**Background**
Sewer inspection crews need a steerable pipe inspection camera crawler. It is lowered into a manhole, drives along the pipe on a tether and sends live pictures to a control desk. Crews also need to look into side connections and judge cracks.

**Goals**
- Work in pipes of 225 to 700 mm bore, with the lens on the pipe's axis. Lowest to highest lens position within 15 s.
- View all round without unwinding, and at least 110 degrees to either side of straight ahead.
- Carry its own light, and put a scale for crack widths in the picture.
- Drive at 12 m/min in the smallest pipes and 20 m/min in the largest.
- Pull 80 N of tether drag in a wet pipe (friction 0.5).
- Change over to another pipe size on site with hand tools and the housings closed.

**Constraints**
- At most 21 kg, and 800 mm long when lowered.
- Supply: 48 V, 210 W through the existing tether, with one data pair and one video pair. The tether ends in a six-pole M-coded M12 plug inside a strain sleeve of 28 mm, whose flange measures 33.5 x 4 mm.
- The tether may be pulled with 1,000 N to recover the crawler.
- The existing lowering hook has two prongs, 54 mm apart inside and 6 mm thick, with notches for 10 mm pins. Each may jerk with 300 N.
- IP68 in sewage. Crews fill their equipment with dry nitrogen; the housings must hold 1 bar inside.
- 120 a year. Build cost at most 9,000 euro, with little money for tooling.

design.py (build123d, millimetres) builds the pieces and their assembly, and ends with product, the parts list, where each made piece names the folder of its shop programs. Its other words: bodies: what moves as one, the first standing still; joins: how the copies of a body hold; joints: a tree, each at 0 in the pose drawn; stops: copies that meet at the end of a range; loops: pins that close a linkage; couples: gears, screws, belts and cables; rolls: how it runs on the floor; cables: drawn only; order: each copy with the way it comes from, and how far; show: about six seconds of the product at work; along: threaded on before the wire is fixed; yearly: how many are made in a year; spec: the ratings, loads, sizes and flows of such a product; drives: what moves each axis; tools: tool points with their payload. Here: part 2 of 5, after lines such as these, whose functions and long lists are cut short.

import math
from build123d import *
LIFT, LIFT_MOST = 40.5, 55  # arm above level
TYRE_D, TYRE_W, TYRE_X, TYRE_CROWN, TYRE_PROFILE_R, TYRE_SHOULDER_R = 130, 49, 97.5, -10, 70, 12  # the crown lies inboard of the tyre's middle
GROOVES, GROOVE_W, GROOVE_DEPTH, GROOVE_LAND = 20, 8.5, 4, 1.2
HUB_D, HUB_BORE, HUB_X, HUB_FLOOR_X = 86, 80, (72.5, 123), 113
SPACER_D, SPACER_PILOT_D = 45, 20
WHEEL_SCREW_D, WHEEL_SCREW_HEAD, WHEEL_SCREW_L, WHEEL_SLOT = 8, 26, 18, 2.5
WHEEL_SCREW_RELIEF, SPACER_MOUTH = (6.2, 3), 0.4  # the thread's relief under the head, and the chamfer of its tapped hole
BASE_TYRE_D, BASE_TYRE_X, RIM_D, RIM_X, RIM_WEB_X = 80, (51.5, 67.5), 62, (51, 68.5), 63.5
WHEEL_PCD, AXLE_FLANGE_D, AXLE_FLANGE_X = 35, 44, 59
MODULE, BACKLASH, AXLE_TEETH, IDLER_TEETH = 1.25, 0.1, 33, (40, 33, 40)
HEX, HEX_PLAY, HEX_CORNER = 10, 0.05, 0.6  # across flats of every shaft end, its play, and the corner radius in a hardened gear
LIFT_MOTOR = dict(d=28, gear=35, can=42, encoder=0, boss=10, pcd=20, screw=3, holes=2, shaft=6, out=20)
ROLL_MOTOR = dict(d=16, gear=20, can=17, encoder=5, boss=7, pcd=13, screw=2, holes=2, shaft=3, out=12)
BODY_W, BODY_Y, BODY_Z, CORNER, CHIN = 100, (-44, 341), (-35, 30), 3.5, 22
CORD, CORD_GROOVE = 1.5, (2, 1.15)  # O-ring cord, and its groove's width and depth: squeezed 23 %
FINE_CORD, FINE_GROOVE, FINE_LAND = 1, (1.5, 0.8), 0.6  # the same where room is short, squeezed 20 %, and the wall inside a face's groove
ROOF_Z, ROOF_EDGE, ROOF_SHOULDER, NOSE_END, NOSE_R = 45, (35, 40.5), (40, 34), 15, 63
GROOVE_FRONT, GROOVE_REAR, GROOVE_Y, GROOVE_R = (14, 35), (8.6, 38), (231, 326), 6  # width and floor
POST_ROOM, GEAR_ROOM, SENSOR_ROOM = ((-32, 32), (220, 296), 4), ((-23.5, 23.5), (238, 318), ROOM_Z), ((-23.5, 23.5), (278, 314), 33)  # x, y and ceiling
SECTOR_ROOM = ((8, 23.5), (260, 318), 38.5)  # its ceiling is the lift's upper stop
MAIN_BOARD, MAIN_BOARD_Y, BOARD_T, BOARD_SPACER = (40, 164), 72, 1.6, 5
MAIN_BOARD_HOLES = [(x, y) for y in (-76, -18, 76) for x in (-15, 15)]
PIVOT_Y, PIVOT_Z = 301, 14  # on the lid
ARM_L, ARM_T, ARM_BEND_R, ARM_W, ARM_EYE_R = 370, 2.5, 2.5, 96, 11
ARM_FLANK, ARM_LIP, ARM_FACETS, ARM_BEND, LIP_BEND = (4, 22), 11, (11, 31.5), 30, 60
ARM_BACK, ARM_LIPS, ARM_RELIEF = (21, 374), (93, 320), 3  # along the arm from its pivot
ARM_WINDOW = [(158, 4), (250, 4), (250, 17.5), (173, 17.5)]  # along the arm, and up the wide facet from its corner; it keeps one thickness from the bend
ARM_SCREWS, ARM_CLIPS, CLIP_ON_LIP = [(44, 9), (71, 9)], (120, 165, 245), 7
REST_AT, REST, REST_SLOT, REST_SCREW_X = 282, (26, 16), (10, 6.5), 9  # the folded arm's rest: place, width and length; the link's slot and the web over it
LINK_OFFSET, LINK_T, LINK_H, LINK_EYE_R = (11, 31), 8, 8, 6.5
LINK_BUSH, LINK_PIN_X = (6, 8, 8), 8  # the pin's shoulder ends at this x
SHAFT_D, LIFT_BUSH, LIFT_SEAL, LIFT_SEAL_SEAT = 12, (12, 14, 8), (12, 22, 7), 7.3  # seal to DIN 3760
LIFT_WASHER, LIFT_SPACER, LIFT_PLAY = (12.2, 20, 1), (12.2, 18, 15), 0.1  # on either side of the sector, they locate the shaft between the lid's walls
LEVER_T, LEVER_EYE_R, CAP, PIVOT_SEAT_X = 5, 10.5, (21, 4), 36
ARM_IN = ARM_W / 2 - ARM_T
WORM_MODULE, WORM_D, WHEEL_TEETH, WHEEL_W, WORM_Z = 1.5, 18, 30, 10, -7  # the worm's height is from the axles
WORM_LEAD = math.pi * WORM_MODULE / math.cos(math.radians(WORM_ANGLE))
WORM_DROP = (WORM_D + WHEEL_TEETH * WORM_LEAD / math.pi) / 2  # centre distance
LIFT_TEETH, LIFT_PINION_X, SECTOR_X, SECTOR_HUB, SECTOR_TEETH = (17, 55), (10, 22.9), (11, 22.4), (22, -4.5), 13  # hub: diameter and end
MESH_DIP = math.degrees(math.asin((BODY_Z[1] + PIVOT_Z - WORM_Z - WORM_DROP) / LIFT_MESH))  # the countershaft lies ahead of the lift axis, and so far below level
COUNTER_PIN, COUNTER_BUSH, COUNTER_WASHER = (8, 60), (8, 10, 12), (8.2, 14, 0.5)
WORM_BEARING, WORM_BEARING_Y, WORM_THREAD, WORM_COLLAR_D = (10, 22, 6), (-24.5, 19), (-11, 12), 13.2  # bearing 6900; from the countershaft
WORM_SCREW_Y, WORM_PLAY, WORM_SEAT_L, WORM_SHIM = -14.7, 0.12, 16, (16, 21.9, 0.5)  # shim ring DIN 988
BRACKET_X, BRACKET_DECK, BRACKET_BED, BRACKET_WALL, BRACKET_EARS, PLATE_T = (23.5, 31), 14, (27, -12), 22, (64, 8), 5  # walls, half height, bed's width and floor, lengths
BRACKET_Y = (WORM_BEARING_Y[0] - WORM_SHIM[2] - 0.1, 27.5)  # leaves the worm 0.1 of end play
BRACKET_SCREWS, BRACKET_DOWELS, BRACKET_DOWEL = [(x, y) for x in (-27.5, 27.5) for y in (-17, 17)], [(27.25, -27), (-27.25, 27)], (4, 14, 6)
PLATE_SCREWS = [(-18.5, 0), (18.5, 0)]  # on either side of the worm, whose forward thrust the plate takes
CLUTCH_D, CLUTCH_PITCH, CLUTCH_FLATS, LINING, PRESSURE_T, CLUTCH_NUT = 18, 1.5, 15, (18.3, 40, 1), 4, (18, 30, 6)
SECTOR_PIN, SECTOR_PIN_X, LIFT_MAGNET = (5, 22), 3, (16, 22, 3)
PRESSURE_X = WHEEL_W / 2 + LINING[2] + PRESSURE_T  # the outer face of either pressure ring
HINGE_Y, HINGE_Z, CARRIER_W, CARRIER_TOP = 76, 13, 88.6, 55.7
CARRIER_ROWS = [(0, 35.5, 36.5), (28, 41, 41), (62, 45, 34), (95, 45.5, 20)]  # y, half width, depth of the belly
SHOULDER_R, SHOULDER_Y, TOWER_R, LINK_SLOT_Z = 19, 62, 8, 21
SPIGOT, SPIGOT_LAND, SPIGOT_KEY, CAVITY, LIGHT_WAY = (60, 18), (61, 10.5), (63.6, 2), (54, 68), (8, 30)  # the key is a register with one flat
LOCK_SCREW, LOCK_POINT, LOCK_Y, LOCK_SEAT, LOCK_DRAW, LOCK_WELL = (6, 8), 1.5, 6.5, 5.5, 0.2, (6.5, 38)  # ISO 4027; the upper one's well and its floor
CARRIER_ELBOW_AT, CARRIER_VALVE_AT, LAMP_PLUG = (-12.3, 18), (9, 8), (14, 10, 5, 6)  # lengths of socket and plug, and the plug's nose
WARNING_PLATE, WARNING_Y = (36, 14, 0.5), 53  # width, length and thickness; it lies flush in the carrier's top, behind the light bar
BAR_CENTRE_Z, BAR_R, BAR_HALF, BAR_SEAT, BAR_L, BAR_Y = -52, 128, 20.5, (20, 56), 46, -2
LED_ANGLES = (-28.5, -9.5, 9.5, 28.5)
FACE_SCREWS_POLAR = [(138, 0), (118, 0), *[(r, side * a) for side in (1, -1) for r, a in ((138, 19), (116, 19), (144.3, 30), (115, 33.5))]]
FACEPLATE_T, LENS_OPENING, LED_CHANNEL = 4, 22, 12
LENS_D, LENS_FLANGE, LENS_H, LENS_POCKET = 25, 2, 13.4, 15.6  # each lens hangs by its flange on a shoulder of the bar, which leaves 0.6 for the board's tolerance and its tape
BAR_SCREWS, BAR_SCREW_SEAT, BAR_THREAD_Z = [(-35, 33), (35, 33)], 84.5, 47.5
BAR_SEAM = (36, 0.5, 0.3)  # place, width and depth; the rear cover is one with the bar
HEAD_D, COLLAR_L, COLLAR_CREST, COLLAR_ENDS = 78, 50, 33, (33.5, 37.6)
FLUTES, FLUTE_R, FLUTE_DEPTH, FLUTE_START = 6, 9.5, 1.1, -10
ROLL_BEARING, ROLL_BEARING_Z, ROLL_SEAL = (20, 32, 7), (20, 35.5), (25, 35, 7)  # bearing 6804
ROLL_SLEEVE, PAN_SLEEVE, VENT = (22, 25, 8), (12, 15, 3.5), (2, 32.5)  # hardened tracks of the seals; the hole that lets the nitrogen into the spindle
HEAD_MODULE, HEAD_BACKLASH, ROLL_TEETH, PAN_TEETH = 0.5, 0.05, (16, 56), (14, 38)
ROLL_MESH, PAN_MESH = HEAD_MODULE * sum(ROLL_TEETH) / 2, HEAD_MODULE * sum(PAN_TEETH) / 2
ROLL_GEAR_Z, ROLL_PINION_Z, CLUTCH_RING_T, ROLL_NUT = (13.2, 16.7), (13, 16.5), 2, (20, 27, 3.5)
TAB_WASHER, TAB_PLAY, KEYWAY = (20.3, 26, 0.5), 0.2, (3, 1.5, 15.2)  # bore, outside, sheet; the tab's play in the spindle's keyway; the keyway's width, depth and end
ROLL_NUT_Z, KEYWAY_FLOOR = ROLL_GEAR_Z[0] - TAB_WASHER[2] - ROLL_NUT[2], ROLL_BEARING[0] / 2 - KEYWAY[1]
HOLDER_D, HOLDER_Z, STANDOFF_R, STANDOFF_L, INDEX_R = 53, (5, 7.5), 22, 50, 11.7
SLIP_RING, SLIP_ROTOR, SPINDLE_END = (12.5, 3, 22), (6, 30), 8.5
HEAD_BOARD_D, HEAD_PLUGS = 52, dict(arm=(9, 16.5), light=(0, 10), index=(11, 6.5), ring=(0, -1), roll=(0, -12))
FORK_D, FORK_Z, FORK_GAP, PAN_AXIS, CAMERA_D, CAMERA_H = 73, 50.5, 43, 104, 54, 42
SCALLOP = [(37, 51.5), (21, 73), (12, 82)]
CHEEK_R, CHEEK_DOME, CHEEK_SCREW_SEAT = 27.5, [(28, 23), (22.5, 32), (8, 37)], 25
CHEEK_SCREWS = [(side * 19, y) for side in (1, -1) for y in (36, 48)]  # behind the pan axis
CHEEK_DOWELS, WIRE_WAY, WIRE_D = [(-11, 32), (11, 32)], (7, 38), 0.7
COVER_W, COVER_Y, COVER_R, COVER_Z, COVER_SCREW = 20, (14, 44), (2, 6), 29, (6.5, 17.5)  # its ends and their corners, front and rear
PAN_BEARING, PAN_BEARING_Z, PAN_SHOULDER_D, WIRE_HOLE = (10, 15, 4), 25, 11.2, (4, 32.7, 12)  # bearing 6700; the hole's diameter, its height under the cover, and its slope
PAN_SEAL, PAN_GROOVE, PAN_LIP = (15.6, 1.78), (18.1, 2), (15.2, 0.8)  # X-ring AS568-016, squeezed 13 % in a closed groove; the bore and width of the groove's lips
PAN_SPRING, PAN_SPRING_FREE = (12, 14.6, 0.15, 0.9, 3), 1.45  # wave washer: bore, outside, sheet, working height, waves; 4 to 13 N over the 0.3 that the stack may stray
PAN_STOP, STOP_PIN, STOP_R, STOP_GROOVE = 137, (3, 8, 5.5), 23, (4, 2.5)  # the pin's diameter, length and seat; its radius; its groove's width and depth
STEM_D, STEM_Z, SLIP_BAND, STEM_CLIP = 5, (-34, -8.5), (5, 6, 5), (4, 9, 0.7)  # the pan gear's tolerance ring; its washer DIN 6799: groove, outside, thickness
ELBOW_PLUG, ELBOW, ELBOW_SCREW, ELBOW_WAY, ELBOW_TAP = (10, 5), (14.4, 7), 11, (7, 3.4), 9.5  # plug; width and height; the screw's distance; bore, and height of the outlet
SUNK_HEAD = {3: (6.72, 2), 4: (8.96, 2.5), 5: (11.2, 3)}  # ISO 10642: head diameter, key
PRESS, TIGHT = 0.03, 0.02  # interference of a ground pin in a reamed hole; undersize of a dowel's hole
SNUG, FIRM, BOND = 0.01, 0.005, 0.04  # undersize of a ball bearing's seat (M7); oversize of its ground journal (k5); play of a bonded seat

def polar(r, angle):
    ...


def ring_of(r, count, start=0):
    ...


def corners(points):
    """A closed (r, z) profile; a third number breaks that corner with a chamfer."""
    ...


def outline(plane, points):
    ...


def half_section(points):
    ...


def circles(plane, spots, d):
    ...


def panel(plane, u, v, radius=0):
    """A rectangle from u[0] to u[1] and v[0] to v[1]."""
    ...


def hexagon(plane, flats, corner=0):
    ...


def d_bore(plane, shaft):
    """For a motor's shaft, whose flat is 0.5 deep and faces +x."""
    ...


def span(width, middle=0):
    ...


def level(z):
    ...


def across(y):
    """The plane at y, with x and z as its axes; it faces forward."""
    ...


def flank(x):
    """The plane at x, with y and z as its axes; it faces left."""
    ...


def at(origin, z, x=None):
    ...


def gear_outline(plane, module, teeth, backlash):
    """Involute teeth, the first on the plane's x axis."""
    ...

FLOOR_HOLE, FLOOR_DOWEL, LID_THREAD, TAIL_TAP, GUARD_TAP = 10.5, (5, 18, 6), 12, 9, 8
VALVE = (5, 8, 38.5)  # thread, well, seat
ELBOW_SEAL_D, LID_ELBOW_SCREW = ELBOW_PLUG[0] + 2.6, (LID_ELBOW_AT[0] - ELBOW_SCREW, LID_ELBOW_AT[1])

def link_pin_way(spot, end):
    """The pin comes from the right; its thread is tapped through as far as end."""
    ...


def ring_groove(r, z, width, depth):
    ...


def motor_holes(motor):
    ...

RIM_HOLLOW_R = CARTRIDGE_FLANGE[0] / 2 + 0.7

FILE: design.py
RIM_PROFILE = [(RIM_HOLLOW_R, RIM_X[0], 0.5), (RIM_D / 2, RIM_X[0], 0.4), (RIM_D / 2, RIM_X[1], 0.8), (0, RIM_X[1]), (0, RIM_WEB_X), (AXLE_FLANGE_D / 2, RIM_WEB_X),
               (AXLE_FLANGE_D / 2, RIM_WEB_X - 2, 0.5), (RIM_HOLLOW_R, RIM_WEB_X - 2)]
RIM_SCREW_SEAT, SPACER_SCREW_SEAT, DRIVE_PIN, SPACER_DOG = RIM_X[1] - 3.2, RIM_X[1] + 7, (6, 10, 6), (5.9, 2.5)  # the pin's diameter, length and seat


def make_base_rim():
    with BuildPart() as rim:
        revolve(half_section(RIM_PROFILE), Axis.Z)
        with Locations(level(RIM_X[1])), PolarLocations(WHEEL_PCD / 2, 3):
            CounterBoreHole(1.7, 3, RIM_X[1] - RIM_SCREW_SEAT, RIM_X[1] - RIM_WEB_X)
    return rim.part


def make_base_tyre():
    with BuildPart() as tyre:
        with BuildSketch(Plane.XZ) as section:
            Polygon(*[(r, z) for r, z in zip((RIM_D / 2, BASE_TYRE_D / 2, BASE_TYRE_D / 2, RIM_D / 2), (BASE_TYRE_X[0], *BASE_TYRE_X, BASE_TYRE_X[1]))], align=None)
            fillet(section.vertices().group_by(Axis.X)[-1], 7.5)
        revolve(axis=Axis.Z)
    return tyre.part


WHEEL_SCREW_SEAT = HUB_X[1] - 3
SPACER_END, DRIVE_WELL = WHEEL_SCREW_SEAT - 0.5, (DRIVE_PIN[0] + 0.2, 7.6)  # the well, and its funnel
SPACER_PROFILE = [(0, RIM_X[1]), (SPACER_D / 2, RIM_X[1]), (SPACER_D / 2, HUB_FLOOR_X, 0.5), (SPACER_PILOT_D / 2 - 0.03, HUB_FLOOR_X), (SPACER_PILOT_D / 2 - 0.03, SPACER_END, 1),
                  (WHEEL_SCREW_D / 2, SPACER_END, SPACER_MOUTH), (WHEEL_SCREW_D / 2, SPACER_END - 21), (0, SPACER_END - 21)]


def make_hub_spacer():
    """Three dogs centre it in the rim. Its pilot enters the hub before the drive pins do, which then drop into the screws' wells."""
    with BuildPart() as spacer:
        revolve(half_section(SPACER_PROFILE), Axis.Z)
        extrude(circles(level(RIM_X[1]), ring_of(WHEEL_PCD / 2, 3), SPACER_DOG[0]), amount=-SPACER_DOG[1])
        with Locations(level(HUB_FLOOR_X)), PolarLocations(WHEEL_PCD / 2, 3):
            CounterBoreHole(1.7, DRIVE_WELL[0] / 2, HUB_FLOOR_X - SPACER_SCREW_SEAT, HUB_FLOOR_X - RIM_WEB_X)
            CounterSinkHole(DRIVE_WELL[0] / 2, DRIVE_WELL[1] / 2, 2, 90)
    return spacer.part


HUB_PROFILE = [(HUB_BORE / 2, HUB_X[0], 0.8), (HUB_D / 2, HUB_X[0], 0.4), (HUB_D / 2, HUB_X[1], 0.5), (WHEEL_SCREW_HEAD / 2 + 3.5, HUB_X[1]), (WHEEL_SCREW_HEAD / 2 + 0.8, WHEEL_SCREW_SEAT),
               (SPACER_PILOT_D / 2, WHEEL_SCREW_SEAT), (SPACER_PILOT_D / 2, HUB_FLOOR_X, 0.5), (HUB_BORE / 2, HUB_FLOOR_X)]


def make_hub():
    with BuildPart() as hub:
        revolve(half_section(HUB_PROFILE), Axis.Z)
        extrude(circles(level(HUB_FLOOR_X), ring_of(WHEEL_PCD / 2, 3), DRIVE_PIN[0] - TIGHT), amount=DRIVE_PIN[2], mode=Mode.SUBTRACT)
    return hub.part


def tyre_section(depth=0):
    """The tyre's half section, or that of what lies depth under its tread."""
    crown, wall = TYRE_D / 2 - depth, TYRE_W / 2
    with BuildSketch(Plane.XZ) as section:
        with Locations((crown - TYRE_PROFILE_R, TYRE_CROWN)):
            Circle(TYRE_PROFILE_R)
        with Locations((HUB_D / 2, -wall)):
            Rectangle(TYRE_D, TYRE_W, align=Align.MIN, mode=Mode.INTERSECT)
        if depth:  # the grooves run out on the side wall
            Polygon((HUB_D / 2 + depth - 1, wall + 1), (crown, wall - 15), (crown, wall + 1), align=None, mode=Mode.SUBTRACT)
        else:
            fillet(section.vertices().group_by(Axis.Y)[-1].sort_by(Axis.X)[-1], TYRE_SHOULDER_R)
    return section.sketch


def make_tyre():
    with BuildPart() as grooves:  # two staggered rows, each open to its side of the tyre
        for side, turn in ((1, 0), (-1, 180 / GROOVES)):
            for k in range(GROOVES):
                with BuildSketch(Plane.YZ.rotated((0, 0, turn + k * 360 / GROOVES)).offset(HUB_D / 2 + 1)):
                    with Locations((0, TYRE_CROWN + side * (GROOVE_LAND + TYRE_D / 4))):
                        SlotOverall(TYRE_D / 2, GROOVE_W, rotation=90)
        extrude(amount=TYRE_D / 4)
        revolve(tyre_section(GROOVE_DEPTH), Axis.Z, mode=Mode.SUBTRACT)
    with BuildPart() as tyre:
        revolve(tyre_section(), Axis.Z)
        add(grooves.part, mode=Mode.SUBTRACT)
    return tyre.part


WHEEL_SCREW_PROFILE = [(0, -WHEEL_SCREW_L), (WHEEL_SCREW_D / 2, -WHEEL_SCREW_L, 0.8), (WHEEL_SCREW_D / 2, -WHEEL_SCREW_RELIEF[1]), (WHEEL_SCREW_RELIEF[0] / 2, -WHEEL_SCREW_RELIEF[1]),
                       (WHEEL_SCREW_RELIEF[0] / 2, 0), (WHEEL_SCREW_HEAD / 2, 0), (WHEEL_SCREW_HEAD / 2, 3.5, 0.5), (0, 3.5)]
WHEEL_SLOT_FLOOR = 2


def make_wheel_screw():
    with BuildPart() as screw:
        revolve(half_section(WHEEL_SCREW_PROFILE), Axis.Z)
        extrude(panel(level(WHEEL_SLOT_FLOOR), span(2 * WHEEL_SCREW_HEAD), span(WHEEL_SLOT)), amount=WHEEL_SCREW_HEAD, mode=Mode.SUBTRACT)
    return screw.part


# ================================================================ lift drive
WORM_TIP, WORM_ROOT = WORM_D / 2 + WORM_MODULE, WORM_D / 2 - 1.25 * WORM_MODULE
WORM_GAP = WORM_LEAD / 2 + WORM_PLAY - 2.5 * WORM_MODULE * math.tan(math.radians(20))  # width of the groove's floor
WORM_ENDS = (WORM_BEARING_Y[0], WORM_BEARING_Y[1] + WORM_BEARING[2])
WORM_JOURNAL_R, WORM_BORES = (WORM_BEARING[0] + FIRM) / 2, (5, 6.5)  # the hole that the broach opens, and its way out
WORM_PROFILE = [(WORM_BORES[0] / 2, WORM_ENDS[0]), (WORM_JOURNAL_R, WORM_ENDS[0], 0.4), (WORM_JOURNAL_R, WORM_ENDS[0] + WORM_BEARING[2]), (WORM_COLLAR_D / 2, WORM_ENDS[0] + WORM_BEARING[2]),
                (WORM_COLLAR_D / 2, WORM_THREAD[0]), (WORM_TIP, WORM_THREAD[0], 1), (WORM_TIP, WORM_THREAD[1], 1), (WORM_COLLAR_D / 2, WORM_THREAD[1]), (WORM_COLLAR_D / 2, WORM_BEARING_Y[1]),
                (WORM_JOURNAL_R, WORM_BEARING_Y[1]), (WORM_JOURNAL_R, WORM_ENDS[1], 0.4), (WORM_BORES[1] / 2, WORM_ENDS[1]), (WORM_BORES[1] / 2, WORM_ENDS[0] + WORM_SEAT_L),
                (WORM_BORES[0] / 2, WORM_ENDS[0] + WORM_SEAT_L)]


def make_worm():
    """Single start, right-handed, self-locking; z = 0 lies under the countershaft."""
    over = WORM_TIP + 0.3
    mouth = WORM_GAP / 2 + (over - WORM_ROOT) * math.tan(math.radians(20))
    with BuildPart() as turn:
        with BuildLine() as path:
            Helix(WORM_LEAD, WORM_LEAD, WORM_D / 2)
        sweep(half_section([(WORM_ROOT, -WORM_GAP / 2), (over, -mouth), (over, mouth), (WORM_ROOT, WORM_GAP / 2)]), path.line, is_frenet=True)
    with BuildPart() as worm:
        revolve(half_section(WORM_PROFILE), Axis.Z)
        for k in range(-3, 3):
            with Locations((0, 0, k * WORM_LEAD)):
                add(turn.part, mode=Mode.SUBTRACT)
        extrude(d_bore(level(WORM_ENDS[0]), LIFT_MOTOR["shaft"]), amount=WORM_SEAT_L, mode=Mode.SUBTRACT)
        extrude(circles(Plane.YZ, [(0, WORM_SCREW_Y)], 3), amount=WORM_COLLAR_D / 2, mode=Mode.SUBTRACT)
    return worm.part


PLATE_TAP, BRACKET_TOP = 10, BODY_Z[1] + POST_ROOM[2] - WORM_Z
BRACKET_BED_Y, BRACKET_EAR_Z = (WORM_ENDS[0] + WORM_BEARING[2], WORM_BEARING_Y[1]), BRACKET_TOP - BRACKET_EARS[1]


def make_worm_bracket():
    """It hangs in the lid, and holds worm and countershaft. Origin on the worm's axis, under the countershaft."""
    inner, outer = BRACKET_X
    with BuildPart() as bracket:
        extrude(panel(level(-BRACKET_DECK), span(2 * inner), BRACKET_Y), amount=2 * BRACKET_DECK)
        for side in (1, -1):
            extrude(panel(flank(side * inner), span(BRACKET_WALL), (-BRACKET_DECK, BRACKET_TOP)), amount=side * (outer - inner))
            extrude(panel(flank(side * inner), span(BRACKET_EARS[0]), (BRACKET_EAR_Z, BRACKET_TOP)), amount=side * (outer - inner))
        fillet(bracket.edges().filter_by(Axis.X).filter_by(lambda edge: abs(abs(edge.center().Y) - BRACKET_WALL / 2) < 0.01 and abs(edge.center().Z - BRACKET_EAR_Z) < 0.01), 2.2)
        extrude(panel(level(BRACKET_BED[1]), span(BRACKET_BED[0]), BRACKET_BED_Y, 3.2), amount=2 * BRACKET_DECK, mode=Mode.SUBTRACT)
        extrude(circles(across(WORM_ENDS[1]), [(0, 0)], WORM_BEARING[1] - SNUG), amount=WORM_ENDS[1] - BRACKET_Y[0], mode=Mode.SUBTRACT)
        extrude(circles(across(BRACKET_Y[1]), [(0, 0)], 18), amount=BRACKET_Y[1] - WORM_ENDS[1], mode=Mode.SUBTRACT)
        extrude(circles(across(BRACKET_Y[0]), PLATE_SCREWS, 4), amount=-PLATE_TAP, mode=Mode.SUBTRACT)
        extrude(circles(Plane.YZ, [(0, WORM_DROP)], COUNTER_PIN[0] - TIGHT), amount=outer, both=True, mode=Mode.SUBTRACT)
        extrude(circles(level(BRACKET_EAR_Z), BRACKET_SCREWS, 4.5), amount=BRACKET_EARS[1], mode=Mode.SUBTRACT)
        extrude(circles(level(BRACKET_EAR_Z), BRACKET_DOWELS, BRACKET_DOWEL[0] + TIGHT), amount=BRACKET_EARS[1], mode=Mode.SUBTRACT)
    return bracket.part


def lift_plate_outline():
    return panel(Plane.XY, span(2 * BRACKET_X[0]), span(2 * BRACKET_DECK), 3)


def make_lift_motor_plate():
    """z = 0 is the motor's side."""
    with BuildPart() as plate:
        extrude(lift_plate_outline(), amount=PLATE_T)
        with Locations(level(PLATE_T)):
            Hole(LIFT_MOTOR["boss"] / 2, PLATE_T)
            with Locations(*PLATE_SCREWS):
                Hole(2.25, PLATE_T)
            with Locations(*motor_holes(LIFT_MOTOR)):
                CounterSinkHole(1.7, SUNK_HEAD[3][0] / 2 + 0.1, PLATE_T, 90)
    return plate.part


CLUTCH_ENDS, CLUTCH_THREAD_X = span(2 * LIFT_PINION_X[1]), (-LIFT_PINION_X[1], -PRESSURE_X - 0.5)
LIFT_PINION_R, CLUTCH_R = MODULE * (LIFT_TEETH[0] + 2) / 2, CLUTCH_D / 2
CLUTCH_PROFILE = [(COUNTER_BUSH[1] / 2, CLUTCH_ENDS[0], 0.3), (CLUTCH_R, CLUTCH_ENDS[0], 1), (CLUTCH_R, LIFT_PINION_X[0]), (LIFT_PINION_R, LIFT_PINION_X[0]), (LIFT_PINION_R, CLUTCH_ENDS[1]),
                  (COUNTER_BUSH[1] / 2, CLUTCH_ENDS[1], 0.3)]


def make_clutch_hub():
    """The countershaft with its pinion. The worm wheel turns on it between the linings."""
    with BuildPart() as hub:
        revolve(half_section(CLUTCH_PROFILE), Axis.Z)
        pinion = level(LIFT_PINION_X[0])
        extrude(circles(pinion, [(0, 0)], 4 * LIFT_PINION_R) - gear_outline(pinion, MODULE, LIFT_TEETH[0], BACKLASH), amount=LIFT_PINION_X[1], dir=(0, 0, 1), mode=Mode.SUBTRACT)
        for side in (1, -1):  # flats that key the pressure rings
            extrude(panel(flank(side * CLUTCH_FLATS / 2), span(CLUTCH_D), (CLUTCH_ENDS[0], LIFT_PINION_X[0])), amount=side * CLUTCH_D, mode=Mode.SUBTRACT)
    return hub.part


def make_pressure_ring():
    with BuildPart() as ring:
        with BuildSketch():
            Circle(LINING[1] / 2)
            add(circles(Plane.XY, [(0, 0)], CLUTCH_D + 0.3) & panel(Plane.XY, span(CLUTCH_FLATS + 0.2), span(2 * CLUTCH_D)), mode=Mode.SUBTRACT)
        extrude(amount=PRESSURE_T)
    return ring.part


SECTOR_R, SECTOR_TURN, STOP_LEVER = MODULE * (LIFT_TEETH[1] + 2) / 2, 180 + MESH_DIP + LIFT_MOST / 2, 12  # its middle tooth from the arm's rear; where its stop face begins
SECTOR_END = GEAR_ROOM[0][0] + LIFT_PLAY + LIFT_SPACER[2]
SECTOR_PROFILE = [(SHAFT_D / 2, SECTOR_END, 0.5), ((LIFT_MAGNET[0] - BOND) / 2, SECTOR_END, 0.3), ((LIFT_MAGNET[0] - BOND) / 2, SECTOR_HUB[1]), (SECTOR_HUB[0] / 2, SECTOR_HUB[1]),
                  (SECTOR_HUB[0] / 2, SECTOR_X[0]), (SECTOR_R, SECTOR_X[0]), (SECTOR_R, SECTOR_X[1]), (SHAFT_D / 2, SECTOR_X[1], 0.5)]


def sector_outline(plane):
    """What is left of the whole gear. Its straight edge meets the lid's ceiling when the arm is at its highest."""
    hub, stop, far = SECTOR_HUB[0] / 2 + 1, SECTOR_ROOM[2] - PIVOT_Z, 2 * SECTOR_R
    tilt = LIFT_MOST / 2 - MESH_DIP
    face = [Vector(ahead, -stop).rotate(Axis.Z, tilt) for ahead in (STOP_LEVER, far)]
    gap = Vector(polar(SECTOR_R - 2.25 * MODULE, SECTOR_TEETH * 180 / LIFT_TEETH[1]))
    top, foot = (Vector(polar(hub, math.degrees(math.atan2(spot.Y, spot.X) + side * math.acos(hub / spot.length)))) for spot, side in ((face[0], -1), (gap, 1)))
    with BuildSketch(plane) as sketch:
        with BuildLine():
            Polyline(top, *face, gap + (gap - foot), foot)
            TangentArc(foot, top, tangent=foot - gap)
        make_face()
    return sketch.sketch


def make_sector():
    """The middle one of its teeth stands on +x."""
    with BuildPart() as sector:
        plate = level(SECTOR_X[0])
        extrude(gear_outline(plate, MODULE, LIFT_TEETH[1], BACKLASH) & sector_outline(plate), amount=SECTOR_X[1] - SECTOR_X[0], dir=(0, 0, 1))
        revolve(half_section([*SECTOR_PROFILE[:5], (SHAFT_D / 2, SECTOR_X[0])]), Axis.Z)
        with Locations(level(SECTOR_X[1])):
            CounterSinkHole(SHAFT_D / 2, SHAFT_D / 2 + 0.5, SECTOR_X[1] - SECTOR_X[0], 90)
        extrude(circles(Plane.XZ.rotated((0, 0, -SECTOR_TURN)), [(0, SECTOR_PIN_X)], SECTOR_PIN[0]), amount=SECTOR_HUB[0], both=True, mode=Mode.SUBTRACT)
    return sector.part


SHAFT_R, SHAFT_TAP = SHAFT_D / 2 - 0.015, 14
SHAFT_PROFILE = [(0, SHAFT_TAP - ARM_IN), (2.5, SHAFT_TAP - ARM_IN), (2.5, -ARM_IN), (SHAFT_R, -ARM_IN, 0.6), (SHAFT_R, ARM_IN, 0.6), (2.5, ARM_IN), (2.5, ARM_IN - SHAFT_TAP), (0, ARM_IN - SHAFT_TAP)]


def make_lift_shaft():
    with BuildPart() as shaft:
        revolve(half_section(SHAFT_PROFILE), Axis.Z)
        for side in (1, -1):
            end = level(side * ARM_IN)
            extrude(circles(end, [(0, 0)], 2 * SHAFT_D) - hexagon(end, HEX - HEX_PLAY, HEX_CORNER), amount=LEVER_T, dir=(0, 0, -side), mode=Mode.SUBTRACT)
        extrude(circles(Plane.XZ, [(0, SECTOR_PIN_X)], SECTOR_PIN[0]), amount=SHAFT_D, both=True, mode=Mode.SUBTRACT)
    return shaft.part


# ================================================================ arm; it runs along -y from its pivot
LEVER_HOLES = [(-s, n) for s, n in ARM_SCREWS]


def lever_outline():
    with BuildSketch() as sketch:
        with BuildLine() as hull:
            eye = CenterArc((0, 0), LEVER_EYE_R, -100, 185)
            tip = CenterArc(LEVER_HOLES[1], 7, 85, 175)
            Line(eye @ 1, tip @ 0)
            Line(tip @ 1, eye @ 0)
        make_face()
    return sketch.sketch


def make_lever():
    with BuildPart() as lever:
        extrude(lever_outline(), amount=LEVER_T)
        extrude(hexagon(Plane.XY, HEX, HEX_CORNER), amount=LEVER_T, mode=Mode.SUBTRACT)
        extrude(circles(Plane.XY, LEVER_HOLES, 4), amount=LEVER_T, mode=Mode.SUBTRACT)
    return lever.part


def arm_corners():
    """The outside of the arm's left half as (x, z), from the lip's edge to the back."""
    lip, first, second = polar(ARM_LIP, -90 - LIP_BEND), polar(ARM_FACETS[0], 90 + ARM_BEND), polar(ARM_FACETS[1], 90 + 2 * ARM_BEND)
    x, (low, high) = ARM_W / 2, ARM_FLANK
    return [(x + lip[0], low + lip[1]), (x, low), (x, high), (x + first[0], high + first[1]), (x + first[0] + second[0], high + first[1] + second[1])]


def setback(angle):
    """From a bend's outer corner to where its radius begins."""
    return (ARM_BEND_R + ARM_T) * math.tan(math.radians(angle / 2))


def arm_section(y, lips):
    outside = arm_corners() if lips else [(ARM_W / 2, ARM_FLANK[1] - setback(ARM_BEND) - 1), *arm_corners()[2:]]
    with BuildSketch(across(y)) as section:
        with BuildLine():
            FilletPolyline(*outside, *[(-x, z) for x, z in outside[::-1]], radius=ARM_BEND_R + ARM_T)
            offset(amount=ARM_T, side=Side.LEFT)
        make_face()
    return section.sketch


def flank_outline(plane):
    """One flank between its bends, with both eyes and the reliefs at the lip's ends, as (y, z)."""
    low, high = ARM_FLANK[0] + setback(LIP_BEND), ARM_FLANK[1] - setback(ARM_BEND)
    (rear, front), (first, last) = (-s for s in ARM_BACK), (-s for s in ARM_LIPS)
    with BuildSketch(plane) as sketch:
        with BuildLine():
            foot = CenterArc((0, 0), ARM_EYE_R, -112, 172)
            head = CenterArc((-ARM_L, 0), ARM_EYE_R, 160, 135)
            Polyline(foot @ 1, (rear + 2, high - 1.5), (rear, high - 1.5), (rear, high), (front, high), (front, high - 1.5), head @ 0)
            Polyline(head @ 1, (-ARM_L + 25, -1), (last - ARM_RELIEF, -1), (last - ARM_RELIEF, low + 1.5), (last, low + 1.5), (last, low),
                     (first, low), (first, low + 1.5), (first + ARM_RELIEF, low + 1.5), (first + ARM_RELIEF, -2), (-24, -2), foot @ 0)
        make_face()
    return sketch.sketch


def on_facet(side, start, angle, distance):
    """The plane of the arm's skin, distance beyond a corner, with its x axis along the arm."""
    (x, z), (u, v) = start, polar(1, angle)
    normal = polar(1, angle - 90 if angle > 0 else angle + 90)
    return Plane((side * (x + u * distance), 0, z + v * distance), x_dir=(0, -1, 0), z_dir=(side * normal[0], 0, normal[1]))


LIP_FACE = on_facet(-1, arm_corners()[1], -90 - LIP_BEND, CLIP_ON_LIP)
PIVOT_BUSH, REST_TAP = (12, 14, 3, 20), 12
ARM_TOP, REST_SCREWS = arm_corners()[-1][1], [(side * REST_SCREW_X, -REST_AT) for side in (1, -1)]


def arm_window(plane, way):
    """The lowering hook reaches the lid's stud through it."""
    with BuildSketch(plane) as window:
        Polygon(*[(s, way * up) for s, up in ARM_WINDOW[::way]], align=None)
        fillet(window.vertices(), 1)
    return window.sketch


def make_arm():
    with BuildPart() as arm:
        extrude(arm_section(-ARM_BACK[0], False), amount=ARM_BACK[1] - ARM_BACK[0])
        extrude(arm_section(-ARM_LIPS[0], True), amount=ARM_LIPS[1] - ARM_LIPS[0])
        for side in (1, -1):
            skin = flank(side * ARM_W / 2)
            extrude(flank_outline(skin), amount=-side * ARM_T)
            extrude(arm_window(on_facet(side, arm_corners()[3], 90 + 2 * ARM_BEND, 0), -side), amount=-ARM_T, mode=Mode.SUBTRACT)
            extrude(circles(skin, [(0, 0)], SHAFT_D + 0.2), amount=-side * ARM_T, mode=Mode.SUBTRACT)
            extrude(circles(skin, [(-ARM_L, 0)], PIVOT_BUSH[1]), amount=-side * ARM_T, mode=Mode.SUBTRACT)
            with Locations(*[at((side * ARM_W / 2, y, z), (side, 0, 0)) for y, z in LEVER_HOLES]):
                CounterSinkHole(2.4, 4.2, ARM_T, 90)
        extrude(circles(LIP_FACE, [(s, 0) for s in ARM_CLIPS], 3), amount=-ARM_T, mode=Mode.SUBTRACT)
        with Locations(level(ARM_TOP)), Locations(*REST_SCREWS):
            CounterSinkHole(1.7, SUNK_HEAD[3][0] / 2, ARM_T, 90)
    return arm.part

def rest_outline(plane):
    """As (x, z) of the arm. Its feet have the vault of the lid's roof."""
    top, edge = ARM_TOP - ARM_T, (ROOF_EDGE[0], ROOF_EDGE[1] - PIVOT_Z)
    with BuildSketch(plane) as sketch:
        with BuildLine():
            ThreePointArc((-edge[0], edge[1]), (0, ROOF_Z - PIVOT_Z), edge)
            Polyline(edge, (edge[0], ARM_TOP), (-edge[0], ARM_TOP), (-edge[0], edge[1]))
        make_face()
        add(panel(Plane.XY, span(REST[0]), (0, top)), mode=Mode.INTERSECT)
        add(panel(Plane.XY, span(REST_SLOT[0]), (0, top - REST_SLOT[1]), 3.2), mode=Mode.SUBTRACT)
    return sketch.sketch


def make_arm_rest():
    """Astride the link, it stands on the lid when the arm is folded: the lift's lower stop, which takes a jerk off the gearing."""
    with BuildPart() as rest:
        extrude(rest_outline(across(-REST_AT)), amount=REST[1] / 2, both=True)
        extrude(circles(level(ARM_TOP - ARM_T), REST_SCREWS, 3), amount=-REST_TAP, mode=Mode.SUBTRACT)
    return rest.part


def link_outline():
    with BuildSketch() as sketch:
        with Locations((-ARM_L / 2, 0)):
            Rectangle(ARM_L, LINK_H)
        with Locations((0, 0), (-ARM_L, 0)):
            Circle(LINK_EYE_R)
        fillet(sketch.vertices().filter_by(lambda corner: abs(abs(corner.Y) - LINK_H / 2) < 0.01), LINK_T)
    return sketch.sketch


def make_link():
    with BuildPart() as link:
        extrude(link_outline(), amount=LINK_T)
        extrude(circles(Plane.XY, [(0, 0), (-ARM_L, 0)], LINK_BUSH[1]), amount=LINK_T, mode=Mode.SUBTRACT)
    return link.part


def cap_profile(stem):
    sink = SUNK_HEAD[5][0] / 2
    return [(2.75, -stem), (SHAFT_R, -stem, 0.4), (SHAFT_R, 0), (CAP[0] / 2, 0), (CAP[0] / 2, CAP[1], 0.7), (sink, CAP[1]), (2.75, CAP[1] - sink + 2.75)]


PIVOT_PLAY = 0.2
CAP_STEMS = (ARM_T - 0.2, ARM_W / 2 + PIVOT_PLAY - PIVOT_SEAT_X)


def make_shaft_cap(stem=CAP_STEMS[0]):
    with BuildPart() as cap:
        revolve(half_section(cap_profile(stem)), Axis.Z)
    return cap.part


def make_pivot_cap():
    """Its stem is the pin of the upper hinge."""
    return make_shaft_cap(CAP_STEMS[1])


# ================================================================ carrier and light bar
def on_bar(r, angle):
    x, z = polar(r, 90 - angle)
    return x, BAR_CENTRE_Z + z


LEDS = [on_bar(BAR_R, angle) for angle in LED_ANGLES]
FACE_SCREWS = [on_bar(r, angle) for r, angle in FACE_SCREWS_POLAR]
SEAT_SLOPE = math.degrees(math.asin(BAR_HALF / math.dist(LEDS[-1], BAR_SEAT)) - math.atan2(LEDS[-1][1] - BAR_SEAT[1], LEDS[-1][0] - BAR_SEAT[0]))
CARRIER_LINK_AT = (HINGE_Y + LINK_OFFSET[0], HINGE_Z + LINK_OFFSET[1])
CARRIER_L, PIVOT_TAP, LIGHT_SEAL = CARRIER_ROWS[-1][0], 13, 13
CARRIER_ELBOW_SCREW, VALVE_WAY, VALVE_TAP = (CARRIER_ELBOW_AT[0], CARRIER_ELBOW_AT[1] + ELBOW_SCREW), 4.2, 11


def spigot_key(plane, play=0):
    """The head's register, with its flat on top."""
    with BuildSketch(plane) as sketch:
        Circle(SPIGOT_KEY[0] / 2 + play)
        with Locations((0, SPIGOT_LAND[0] / 2 + play)):
            Rectangle(SPIGOT_KEY[0], SPIGOT_KEY[0], align=(Align.CENTER, Align.MIN), mode=Mode.SUBTRACT)
        fillet(sketch.vertices().group_by(Axis.Y)[-1], 8)
    return sketch.sketch


def make_carrier():
    high, tower = CARRIER_TOP + 5, BAR_SEAT[0]
    with BuildPart() as carrier:
        for y, half, belly in CARRIER_ROWS:
            with BuildSketch(across(y)):
                with BuildLine():
                    EllipticalCenterArc((0, 0), half, belly, start_angle=180, arc_size=180)
                    Polyline((half, 0), (half, CARRIER_TOP), (-half, CARRIER_TOP), (-half, 0))
                make_face()
        loft()
        extrude(panel(across(0), span(CARRIER_W), span(2 * high)), amount=-CARRIER_L, mode=Mode.INTERSECT)  # flats at the hinge
        for side in (1, -1):
            run, fall = polar(CARRIER_W / 2, -SEAT_SLOPE)
            seat = [(side * x, z) for x, z in (BAR_SEAT, (tower + run, BAR_SEAT[1] + fall), (tower + run, high), (tower, high))]
            extrude(outline(across(0), seat), amount=-CARRIER_L, mode=Mode.SUBTRACT)
            with BuildSketch(flank(side * tower)) as shoulder:  # room for the arm's facets
                with BuildLine():
                    round_ = CenterArc((HINGE_Y, HINGE_Z), SHOULDER_R, 0, 90)
                    FilletPolyline(round_ @ 1, (SHOULDER_Y, HINGE_Z + SHOULDER_R), (SHOULDER_Y, high), radius=7)
                    Polyline((SHOULDER_Y, high), (CARRIER_L + 1, high), (CARRIER_L + 1, HINGE_Z), round_ @ 0)
                make_face()
            extrude(amount=side * CARRIER_W, mode=Mode.SUBTRACT)
            extrude(circles(flank(side * PIVOT_SEAT_X), [(HINGE_Y, HINGE_Z)], SHAFT_D), amount=side * CARRIER_W, mode=Mode.SUBTRACT)
            extrude(circles(flank(side * PIVOT_SEAT_X), [(HINGE_Y, HINGE_Z)], 5), amount=-side * PIVOT_TAP, mode=Mode.SUBTRACT)
        with BuildSketch(Plane.YZ):  # the link's lug
            with BuildLine():
                lug = CenterArc(CARRIER_LINK_AT, TOWER_R, 0, 80)
                Polyline(lug @ 1, (SHOULDER_Y, CARRIER_TOP + 0.5), (SHOULDER_Y, high), (CARRIER_L + 1, high), (CARRIER_L + 1, CARRIER_LINK_AT[1]), lug @ 0)
            make_face()
        extrude(amount=CARRIER_W, both=True, mode=Mode.SUBTRACT)
        extrude(panel(level(LINK_SLOT_Z), span(GROOVE_REAR[0]), (HINGE_Y, CARRIER_L + 10), 3.5), amount=high, mode=Mode.SUBTRACT)
        add(link_pin_way(CARRIER_LINK_AT, tower), mode=Mode.SUBTRACT)
        # socket for the head, and the ways of the cables
        land, bore = SPIGOT_LAND[0] / 2, SPIGOT[0] / 2
        revolve(outline(Plane.XY, [(0, 0), (land, 0), (land, SPIGOT_LAND[1] + 0.3), (bore, SPIGOT_LAND[1] + 0.8), (bore, SPIGOT[1] + 0.5), (CAVITY[0] / 2, SPIGOT[1] + 0.5), (CAVITY[0] / 2, CAVITY[1]), (0, CAVITY[1])]),
                Axis.Y, mode=Mode.SUBTRACT)
        extrude(spigot_key(across(0), 0.1), amount=SPIGOT_KEY[1] + 0.2, dir=(0, 1, 0), mode=Mode.SUBTRACT)
        extrude(circles(level(0), [(0, LOCK_Y)], LOCK_SCREW[0]), amount=high, both=True, mode=Mode.SUBTRACT)
        extrude(circles(level(LOCK_WELL[1]), [(0, LOCK_Y)], LOCK_WELL[0]), amount=high, mode=Mode.SUBTRACT)
        extrude(circles(level(0), [(0, LIGHT_WAY[1])], LIGHT_WAY[0]), amount=high, mode=Mode.SUBTRACT)
        extrude(circles(level(BAR_SEAT[1] - CORD_GROOVE[1]), [(0, LIGHT_WAY[1])], LIGHT_SEAL), amount=high, mode=Mode.SUBTRACT)
        for spot, d, depth in ((CARRIER_VALVE_AT, VALVE_WAY, CARRIER_L - CAVITY[1]), (CARRIER_VALVE_AT, VALVE[0], VALVE_TAP), (CARRIER_ELBOW_AT, ELBOW_PLUG[0], CARRIER_L - CAVITY[1]),
                               (CARRIER_ELBOW_AT, ELBOW_SEAL_D, FINE_GROOVE[1]), (CARRIER_ELBOW_SCREW, 4, ELBOW_TAP)):
            extrude(circles(across(CARRIER_L), [spot], d), amount=depth, mode=Mode.SUBTRACT)
        extrude(circles(level(BAR_THREAD_Z), BAR_SCREWS, 6), amount=high, mode=Mode.SUBTRACT)
        extrude(circles(level(BAR_THREAD_Z), BAR_SCREWS, 4), amount=-LID_THREAD, mode=Mode.SUBTRACT)
        extrude(panel(level(CARRIER_TOP - WARNING_PLATE[2]), span(WARNING_PLATE[0] + 0.2), span(WARNING_PLATE[1] + 0.2, WARNING_Y), 2.1), amount=high, mode=Mode.SUBTRACT)
    return carrier.part


def bar_outline(plane):
    with BuildSketch(plane) as sketch:
        with BuildLine():
            right = CenterArc(LEDS[-1], BAR_HALF, -90 - SEAT_SLOPE, 180 + SEAT_SLOPE - LED_ANGLES[-1])
            left = CenterArc(LEDS[0], BAR_HALF, -90 + SEAT_SLOPE, -180 - SEAT_SLOPE + LED_ANGLES[-1])
            ThreePointArc(right @ 1, on_bar(BAR_R + BAR_HALF, 0), left @ 1)
            FilletPolyline(left @ 0, (-BAR_SEAT[0], BAR_SEAT[1]), BAR_SEAT, right @ 0, radius=8)
        make_face()
    return sketch.sketch


def led_row(plane, d, neck, blend=0):
    """Four discs joined along the bar's arc."""
    with BuildSketch(plane) as sketch:
        with BuildLine(mode=Mode.PRIVATE):
            arc = ThreePointArc(LEDS[0], on_bar(BAR_R, 0), LEDS[-1])
        SlotArc(arc, neck)
        with Locations(*LEDS):
            Circle(d / 2)
        if blend:
            fillet(sketch.vertices().filter_by(lambda corner: abs(abs(math.dist((corner.X, corner.Y), (0, BAR_CENTRE_Z)) - BAR_R) - neck / 2) < 0.01), blend)
    return sketch.sketch


def lens_room(plane, out=0):
    """The seat of the lenses' flanges, grown by out."""
    return led_row(plane, LENS_D + 0.2 + 2 * out, LED_CHANNEL + 2 * out, 5 - out if out else 0)


def board_room(plane):
    """The pocket of the light board and the lenses' cones."""
    return led_row(plane, LENS_OPENING, LED_CHANNEL)


def seal_groove(room, plane):
    return room(plane, FINE_LAND + FINE_GROOVE[0]) - room(plane, FINE_LAND)


BAR_BOLTS = [(x, y - BAR_Y) for x, y in BAR_SCREWS]
PLUG_WAY, EDGE = (10, LIGHT_WAY[1] - BAR_Y + 5), 0.8  # room behind the light board; the chamfer round the bar


def make_light_bar():
    with BuildPart() as bar:
        extrude(bar_outline(across(0)), amount=-BAR_L)
        chamfer(bar.faces().sort_by(Axis.Y)[-1].edges(), EDGE)
        seam = bar_outline(across(BAR_SEAM[0]))
        extrude(seam - offset(seam, -BAR_SEAM[2], mode=Mode.PRIVATE), amount=BAR_SEAM[1], dir=(0, 1, 0), mode=Mode.SUBTRACT)
        extrude(lens_room(across(0)), amount=-LENS_FLANGE, mode=Mode.SUBTRACT)
        extrude(board_room(across(0)), amount=-LENS_POCKET, mode=Mode.SUBTRACT)
        extrude(seal_groove(lens_room, across(0)), amount=FINE_GROOVE[1], dir=(0, 1, 0), mode=Mode.SUBTRACT)
        extrude(circles(across(0), FACE_SCREWS, 2), amount=-8.5, mode=Mode.SUBTRACT)
        extrude(circles(across(0), [on_bar(BAR_R, 0)], PLUG_WAY[0]), amount=-PLUG_WAY[1], mode=Mode.SUBTRACT)
        extrude(circles(level(0), [(0, LIGHT_WAY[1] - BAR_Y)], LIGHT_WAY[0]), amount=on_bar(BAR_R, 0)[1], mode=Mode.SUBTRACT)
        extrude(circles(level(0), BAR_BOLTS, 4.5), amount=BAR_SCREW_SEAT, mode=Mode.SUBTRACT)
        extrude(circles(level(BAR_SCREW_SEAT), BAR_BOLTS, 8), amount=BAR_HALF, mode=Mode.SUBTRACT)
    return bar.part


LENS_CHAMFER, LENS_SEAL_D = 2, LENS_OPENING + 3.8


def make_faceplate():
    """Lies in the bar's x and z; its face is up."""
    with BuildPart() as plate:
        extrude(bar_outline(Plane.XY), amount=FACEPLATE_T)
        chamfer(plate.faces().sort_by(Axis.Z)[-1].edges(), EDGE)
        with Locations(level(FACEPLATE_T)):
            with Locations(*LEDS):
                CounterSinkHole(LENS_OPENING / 2, LENS_OPENING / 2 + LENS_CHAMFER, FACEPLATE_T, 90)
            with Locations(*FACE_SCREWS):
                CounterBoreHole(1.1, 2.1, 2, FACEPLATE_T)
        extrude(circles(Plane.XY, LEDS, LENS_SEAL_D), amount=CORD_GROOVE[1], mode=Mode.SUBTRACT)
    return plate.part


def light_board_outline():
    return led_row(Plane.XY, LENS_OPENING - 0.6, LED_CHANNEL - 1, 1)


def make_light_board():
    with BuildPart() as board:
        extrude(light_board_outline(), amount=BOARD_T)
    return board.part


def main_board_outline():
    return panel(Plane.XY, span(MAIN_BOARD[0]), span(MAIN_BOARD[1]), 3)


def make_main_board():
    with BuildPart() as board:
        extrude(main_board_outline(), amount=BOARD_T)
        extrude(circles(Plane.XY, MAIN_BOARD_HOLES, 3.2), amount=BOARD_T, mode=Mode.SUBTRACT)
    return board.part


STANDOFFS = ring_of(STANDOFF_R, 3, -90)
HEAD_BOARD_NOTCH = 21  # a flat that lets the leads pass


def head_board_outline():
    return circles(Plane.XY, [(0, 0)], HEAD_BOARD_D) & panel(Plane.XY, span(2 * HEAD_BOARD_D), (-HEAD_BOARD_D, HEAD_BOARD_NOTCH))


def make_head_board():
    with BuildPart() as board:
        extrude(head_board_outline(), amount=BOARD_T)
        extrude(circles(Plane.XY, STANDOFFS, 3.2), amount=BOARD_T, mode=Mode.SUBTRACT)
    return board.part


# ================================================================ head rotation; z runs forward from the carrier's face, y up
SPIGOT_R, ROLL_SEAT_R, ROLL_SEAL_Z = SPIGOT[0] / 2 - 0.03, (ROLL_BEARING[1] - SNUG) / 2, COLLAR_L - ROLL_SEAL[2]
COLLAR_TURN = -120  # the roll motor lies clear of the light's cable
LAND_R, SPIGOT_SEAL_Z = SPIGOT_LAND[0] / 2 - 0.03, -14  # the O-ring passes the screws' holes unsqueezed
LOCK_SEAT_Z, LOCK_TIP_R = LOCK_DRAW - LOCK_Y, LAND_R - (LOCK_SEAT - LOCK_POINT) / 2 + LOCK_DRAW
COLLAR_BARREL = [(COLLAR_ENDS[0], 0.8), (HEAD_D / 2, COLLAR_CREST), (COLLAR_ENDS[1], COLLAR_L - 0.8)]
COLLAR_PROFILE = [
    COLLAR_BARREL[2], (COLLAR_ENDS[1] - 0.8, COLLAR_L), (ROLL_SEAL[1] / 2, COLLAR_L, 0.5), (ROLL_SEAL[1] / 2, ROLL_SEAL_Z), (ROLL_SEAT_R, ROLL_SEAL_Z, 0.3),
    (ROLL_SEAT_R, ROLL_BEARING_Z[1]), (14.5, ROLL_BEARING_Z[1]), (14.5, ROLL_BEARING_Z[0] + ROLL_BEARING[2]), (ROLL_SEAT_R, ROLL_BEARING_Z[0] + ROLL_BEARING[2]),
    (ROLL_SEAT_R, HOLDER_Z[1], 0.5), (HOLDER_D / 2, HOLDER_Z[1]), (HOLDER_D / 2, -SPIGOT[1], 0.5), (SPIGOT_R, -SPIGOT[1], 1),
    *ring_groove(SPIGOT_R, SPIGOT_SEAL_Z, *CORD_GROOVE), (SPIGOT_R, -SPIGOT_LAND[1]), (LAND_R, 1 - SPIGOT_LAND[1]), (LAND_R, -SPIGOT_KEY[1]),
    (SPIGOT_KEY[0] / 2, -SPIGOT_KEY[1], 0.3), (SPIGOT_KEY[0] / 2, 0), (COLLAR_ENDS[0] - 0.8, 0), COLLAR_BARREL[0]]
FLUTE_CENTRES = ring_of(HEAD_D / 2 - FLUTE_DEPTH + FLUTE_R, FLUTES, FLUTE_START)
PINION_POCKET = (19, 11, 18)  # length, width, floor


def make_collar():
    with BuildPart() as collar:
        with BuildSketch(Plane.XZ):
            with BuildLine():
                Polyline(*corners(COLLAR_PROFILE))
                ThreePointArc(*COLLAR_BARREL)
            make_face()
        revolve(axis=Axis.Z)
        extrude(circles(Plane.XY, FLUTE_CENTRES, 2 * FLUTE_R), amount=COLLAR_L, mode=Mode.SUBTRACT)
        with BuildSketch(level(HOLDER_Z[1])):
            with Locations((0, ROLL_MESH)):
                SlotOverall(*PINION_POCKET[:2])
        extrude(amount=PINION_POCKET[2] - HOLDER_Z[1], mode=Mode.SUBTRACT)
        extrude(circles(level(HOLDER_Z[1]), STANDOFFS, 3), amount=7, mode=Mode.SUBTRACT)
        upright = Plane.XY.rotated((0, 0, -COLLAR_TURN))
        extrude(circles(upright, [(0, 0)], HEAD_D) - spigot_key(upright), amount=SPIGOT_KEY[1], dir=(0, 0, -1), mode=Mode.SUBTRACT)
        for side in (1, -1):
            with Locations(upright), Locations(at((0, side * LAND_R, LOCK_SEAT_Z), (0, -side, 0))):
                Cone(LOCK_SEAT / 2, 0, LOCK_SEAT / 2, align=(Align.CENTER, Align.CENTER, Align.MIN), mode=Mode.SUBTRACT)
    return collar.part


SPINDLE_SHOULDER, SLEEVE_SEAT_R = ROLL_BEARING_Z[1] + ROLL_BEARING[2], (ROLL_SLEEVE[0] - BOND) / 2
FORK_PROFILE = [(7, SPINDLE_END, 0.4), (ROLL_BEARING[0] / 2, SPINDLE_END, 0.7), (ROLL_BEARING[0] / 2, SPINDLE_SHOULDER), (SLEEVE_SEAT_R, SPINDLE_SHOULDER, 0.3), (SLEEVE_SEAT_R, FORK_Z),
                (FORK_D / 2, FORK_Z), (FORK_D / 2, SCALLOP[-1][1]), (0, SCALLOP[-1][1]), (0, PAN_AXIS - WIRE_WAY[1] + 3), (SLIP_ROTOR[0] / 2, PAN_AXIS - WIRE_WAY[1] + 3),
                (SLIP_ROTOR[0] / 2, SLIP_RING[2] + 0.5), (7, SLIP_RING[2] + 0.5)]
FORK_SCREWS = [(x, PAN_AXIS - y) for x, y in CHEEK_SCREWS]
FORK_DOWELS = [(x, PAN_AXIS - y) for x, y in CHEEK_DOWELS]
FORK_TAP, CHEEK_DOWEL, WIRE_SEAL = 9.5, (3, 8), (9.8, FINE_GROOVE[1])


def make_fork():
    with BuildPart() as fork:
        revolve(half_section(FORK_PROFILE), Axis.Z)
        with BuildSketch(Plane.XZ):  # the camera's swing and its view to the rear
            Polygon(*SCALLOP, (FORK_D, SCALLOP[-1][1]), (FORK_D, SCALLOP[0][1]), align=None)
            mirror(about=Plane.YZ)
            with Locations((0, PAN_AXIS)):
                Circle(CAMERA_D / 2 + 1)
        extrude(amount=FORK_D, both=True, mode=Mode.SUBTRACT)
        for side in (1, -1):
            seat = across(side * FORK_GAP / 2)
            extrude(panel(seat, span(2 * FORK_D), (FORK_Z, PAN_AXIS)), amount=-side * FORK_D, mode=Mode.SUBTRACT)
            extrude(circles(seat, FORK_SCREWS, 3), amount=side * FORK_TAP, mode=Mode.SUBTRACT)
            extrude(circles(seat, FORK_DOWELS, CHEEK_DOWEL[0] - TIGHT), amount=side * CHEEK_DOWEL[1] / 2, mode=Mode.SUBTRACT)
        way = [(0, PAN_AXIS - WIRE_WAY[1])]
        extrude(circles(across(FORK_GAP / 2), way, WIRE_WAY[0]), amount=FORK_GAP / 2 + SLIP_ROTOR[0] / 2, mode=Mode.SUBTRACT)
        extrude(circles(across(FORK_GAP / 2), way, WIRE_SEAL[0]), amount=WIRE_SEAL[1], mode=Mode.SUBTRACT)
        extrude(circles(across(0), [(0, VENT[1])], VENT[0]), amount=-ROLL_BEARING[0], mode=Mode.SUBTRACT)
        with BuildSketch(across(KEYWAY_FLOOR)):  # keyway of the tab washer
            with Locations((0, SPINDLE_END)):
                SlotOverall(2 * (KEYWAY[2] - SPINDLE_END), KEYWAY[0], rotation=90)
        extrude(amount=-2 * KEYWAY[1], mode=Mode.SUBTRACT)
    return fork.part


def head_gear_profile(teeth, bore, z):
    tip = HEAD_MODULE * (teeth + 2) / 2
    return [(bore / 2, z[0]), (tip, z[0]), (tip, z[1]), (bore / 2, z[1])]


ROLL_GEAR_PROFILE = head_gear_profile(ROLL_TEETH[1], ROLL_BEARING[0] + 0.1, ROLL_GEAR_Z)


def make_roll_gear():
    """Clamped by the wave spring, it slips under a blow."""
    with BuildPart() as gear:
        revolve(half_section(ROLL_GEAR_PROFILE), Axis.Z)
        extrude(gear_outline(Plane.XY, HEAD_MODULE, ROLL_TEETH[1], HEAD_BACKLASH), amount=ROLL_GEAR_Z[1], mode=Mode.INTERSECT)
    return gear.part


def make_roll_pinion(teeth=ROLL_TEETH[0], z=ROLL_PINION_Z):
    with BuildPart() as pinion:
        extrude(gear_outline(level(z[0]), HEAD_MODULE, teeth, HEAD_BACKLASH), amount=z[1] - z[0])
        extrude(d_bore(level(z[0]), ROLL_MOTOR["shaft"]), amount=z[1] - z[0], mode=Mode.SUBTRACT)
    return pinion.part


CLUTCH_RING_PROFILE = [(ROLL_BEARING[0] / 2 + 0.05, ROLL_BEARING_Z[0] - CLUTCH_RING_T), (13.3, ROLL_BEARING_Z[0] - CLUTCH_RING_T), (13.3, ROLL_BEARING_Z[0] - 0.6), (11.6, ROLL_BEARING_Z[0] - 0.6),
                       (11.6, ROLL_BEARING_Z[0]), (ROLL_BEARING[0] / 2 + 0.05, ROLL_BEARING_Z[0])]


def make_clutch_ring():
    """Takes the wave spring's push to the bearing's inner ring."""
    with BuildPart() as ring:
        revolve(half_section(CLUTCH_RING_PROFILE), Axis.Z)
    return ring.part


def make_tab_washer():
    """Keyed to the spindle, it keeps the slipping gear from turning the nut."""
    bore, outside, thick = TAB_WASHER
    with BuildPart() as washer:
        with BuildSketch():
            Circle(outside / 2)
            Circle(bore / 2, mode=Mode.SUBTRACT)
            add(panel(Plane.XY, span(KEYWAY[0] - TAB_PLAY), (KEYWAY_FLOOR + TAB_PLAY, bore / 2)))
        extrude(amount=thick)
    return washer.part


ROLL_MOTOR_HOLES = [(x, ROLL_MESH + y) for x, y in motor_holes(ROLL_MOTOR)]
HOLDER_T, INDEX_SWITCH = HOLDER_Z[1] - HOLDER_Z[0], (4, 7)


def make_roll_motor_plate():
    with BuildPart() as plate:
        extrude(circles(Plane.XY, [(0, 0)], HOLDER_D - 0.2), amount=HOLDER_T)
        for spots, d in (([(0, 0)], SLIP_RING[0]), ([(0, ROLL_MESH)], ROLL_MOTOR["boss"]), (ROLL_MOTOR_HOLES, 2.2), (STANDOFFS, 3.2), ([(0, -INDEX_R)], INDEX_SWITCH[0])):
            extrude(circles(Plane.XY, spots, d), amount=HOLDER_T, mode=Mode.SUBTRACT)
    return plate.part


# ================================================================ head pan; from the point where both head axes cross
CHEEK_L, CHEEK_Z = PAN_AXIS - FORK_Z, FORK_GAP / 2
PAN_BEARING_END, PAN_SEAT_R, CHEEK_RELIEF_D = PAN_BEARING_Z + PAN_BEARING[2], (PAN_BEARING[1] + TIGHT) / 2, 12.6  # the outer rings slide in their seats
PAN_SEAL_Z, PAN_LIP_END = CHEEK_Z + PAN_LIP[1] + PAN_GROOVE[1] / 2, CHEEK_Z + 2 * PAN_LIP[1] + PAN_GROOVE[1]
SPRING_FLOOR, WIRE_ROOM, COVER_TAP = PAN_BEARING_END + PAN_SPRING[3], 33.2, 6  # the upper cheek's room for the leads


def fork_barrel():
    return circles(across(CHEEK_L), [(0, 0)], FORK_D)


def make_cheek(floor):
    """What both cheeks share: the dome, the seal's groove, the bearing's seat as deep as floor, and the fixing."""
    with BuildPart() as cheek:
        with BuildSketch(level(CHEEK_Z)):
            with BuildLine():
                nose = CenterArc((0, 0), CHEEK_R, 183, 174)
                Polyline(nose @ 1, (CHEEK_R + 3, CHEEK_L), (-CHEEK_R - 3, CHEEK_L), nose @ 0)
            make_face()
        extrude(amount=FORK_D / 2)
        extrude(fork_barrel(), amount=CHEEK_L + CHEEK_R, mode=Mode.INTERSECT)
        with BuildSketch(Plane.XZ):
            with BuildLine():
                ThreePointArc(*CHEEK_DOME)
                Polyline(CHEEK_DOME[-1], (FORK_D, CHEEK_DOME[-1][1]), (FORK_D, CHEEK_DOME[0][1]), CHEEK_DOME[0])
            make_face()
        revolve(axis=Axis.Z.reverse(), revolution_arc=180, mode=Mode.SUBTRACT)
        lip = PAN_LIP[0] / 2
        revolve(half_section([(0, CHEEK_Z), (lip + 0.3, CHEEK_Z), (lip, CHEEK_Z + 0.3), *ring_groove(lip, PAN_SEAL_Z, PAN_GROOVE[1], lip - PAN_GROOVE[0] / 2), (lip, PAN_LIP_END),
                              (PAN_SEAT_R, PAN_LIP_END), (PAN_SEAT_R, floor), (0, floor)]), Axis.Z, mode=Mode.SUBTRACT)
        extrude(circles(level(CHEEK_Z), CHEEK_SCREWS, 3.4), amount=FORK_D, mode=Mode.SUBTRACT)
        extrude(circles(level(CHEEK_SCREW_SEAT), CHEEK_SCREWS, 6), amount=FORK_D, mode=Mode.SUBTRACT)
        extrude(circles(level(CHEEK_Z), CHEEK_DOWELS, CHEEK_DOWEL[0] + TIGHT), amount=CHEEK_DOWEL[1] / 2 + 0.3, mode=Mode.SUBTRACT)
    return cheek.part


def make_lower_cheek():
    """Its bearing floats on a wave washer, which holds the camera up against the upper cheek's shoulder."""
    with BuildPart() as cheek:
        add(make_cheek(SPRING_FLOOR))
        extrude(circles(level(CHEEK_Z), [(0, 0)], STEM_D - PRESS), amount=-STEM_Z[0] - CHEEK_Z, mode=Mode.SUBTRACT)
    return cheek.part


def cover_plan(play):
    with BuildSketch(level(COVER_Z)) as sketch:
        add(panel(Plane.XY, span(COVER_W - 2 * play), (COVER_Y[0] + play, COVER_Y[1] - play)))
        for end, radius in zip((0, -1), COVER_R):
            fillet(sketch.vertices().group_by(Axis.Y)[end], radius - play)
    return sketch.sketch


def stop_groove():
    """The camera's stop pin meets its ends: they zero the pan encoder and spare the wires."""
    half = PAN_STOP - math.degrees((STOP_GROOVE[0] - STOP_PIN[0]) / 2 / STOP_R)
    with BuildSketch(level(CHEEK_Z)) as sketch:
        with BuildLine(mode=Mode.PRIVATE):
            arc = CenterArc((0, 0), STOP_R, 90 - half, 2 * half)
        SlotArc(arc, STOP_GROOVE[0])
    return sketch.sketch


WIRE_MOUTH, WIRE_SLOPE = Vector(0, COVER_Y[0], WIRE_HOLE[1]), Vector(0, *polar(1, 180 + WIRE_HOLE[2]))
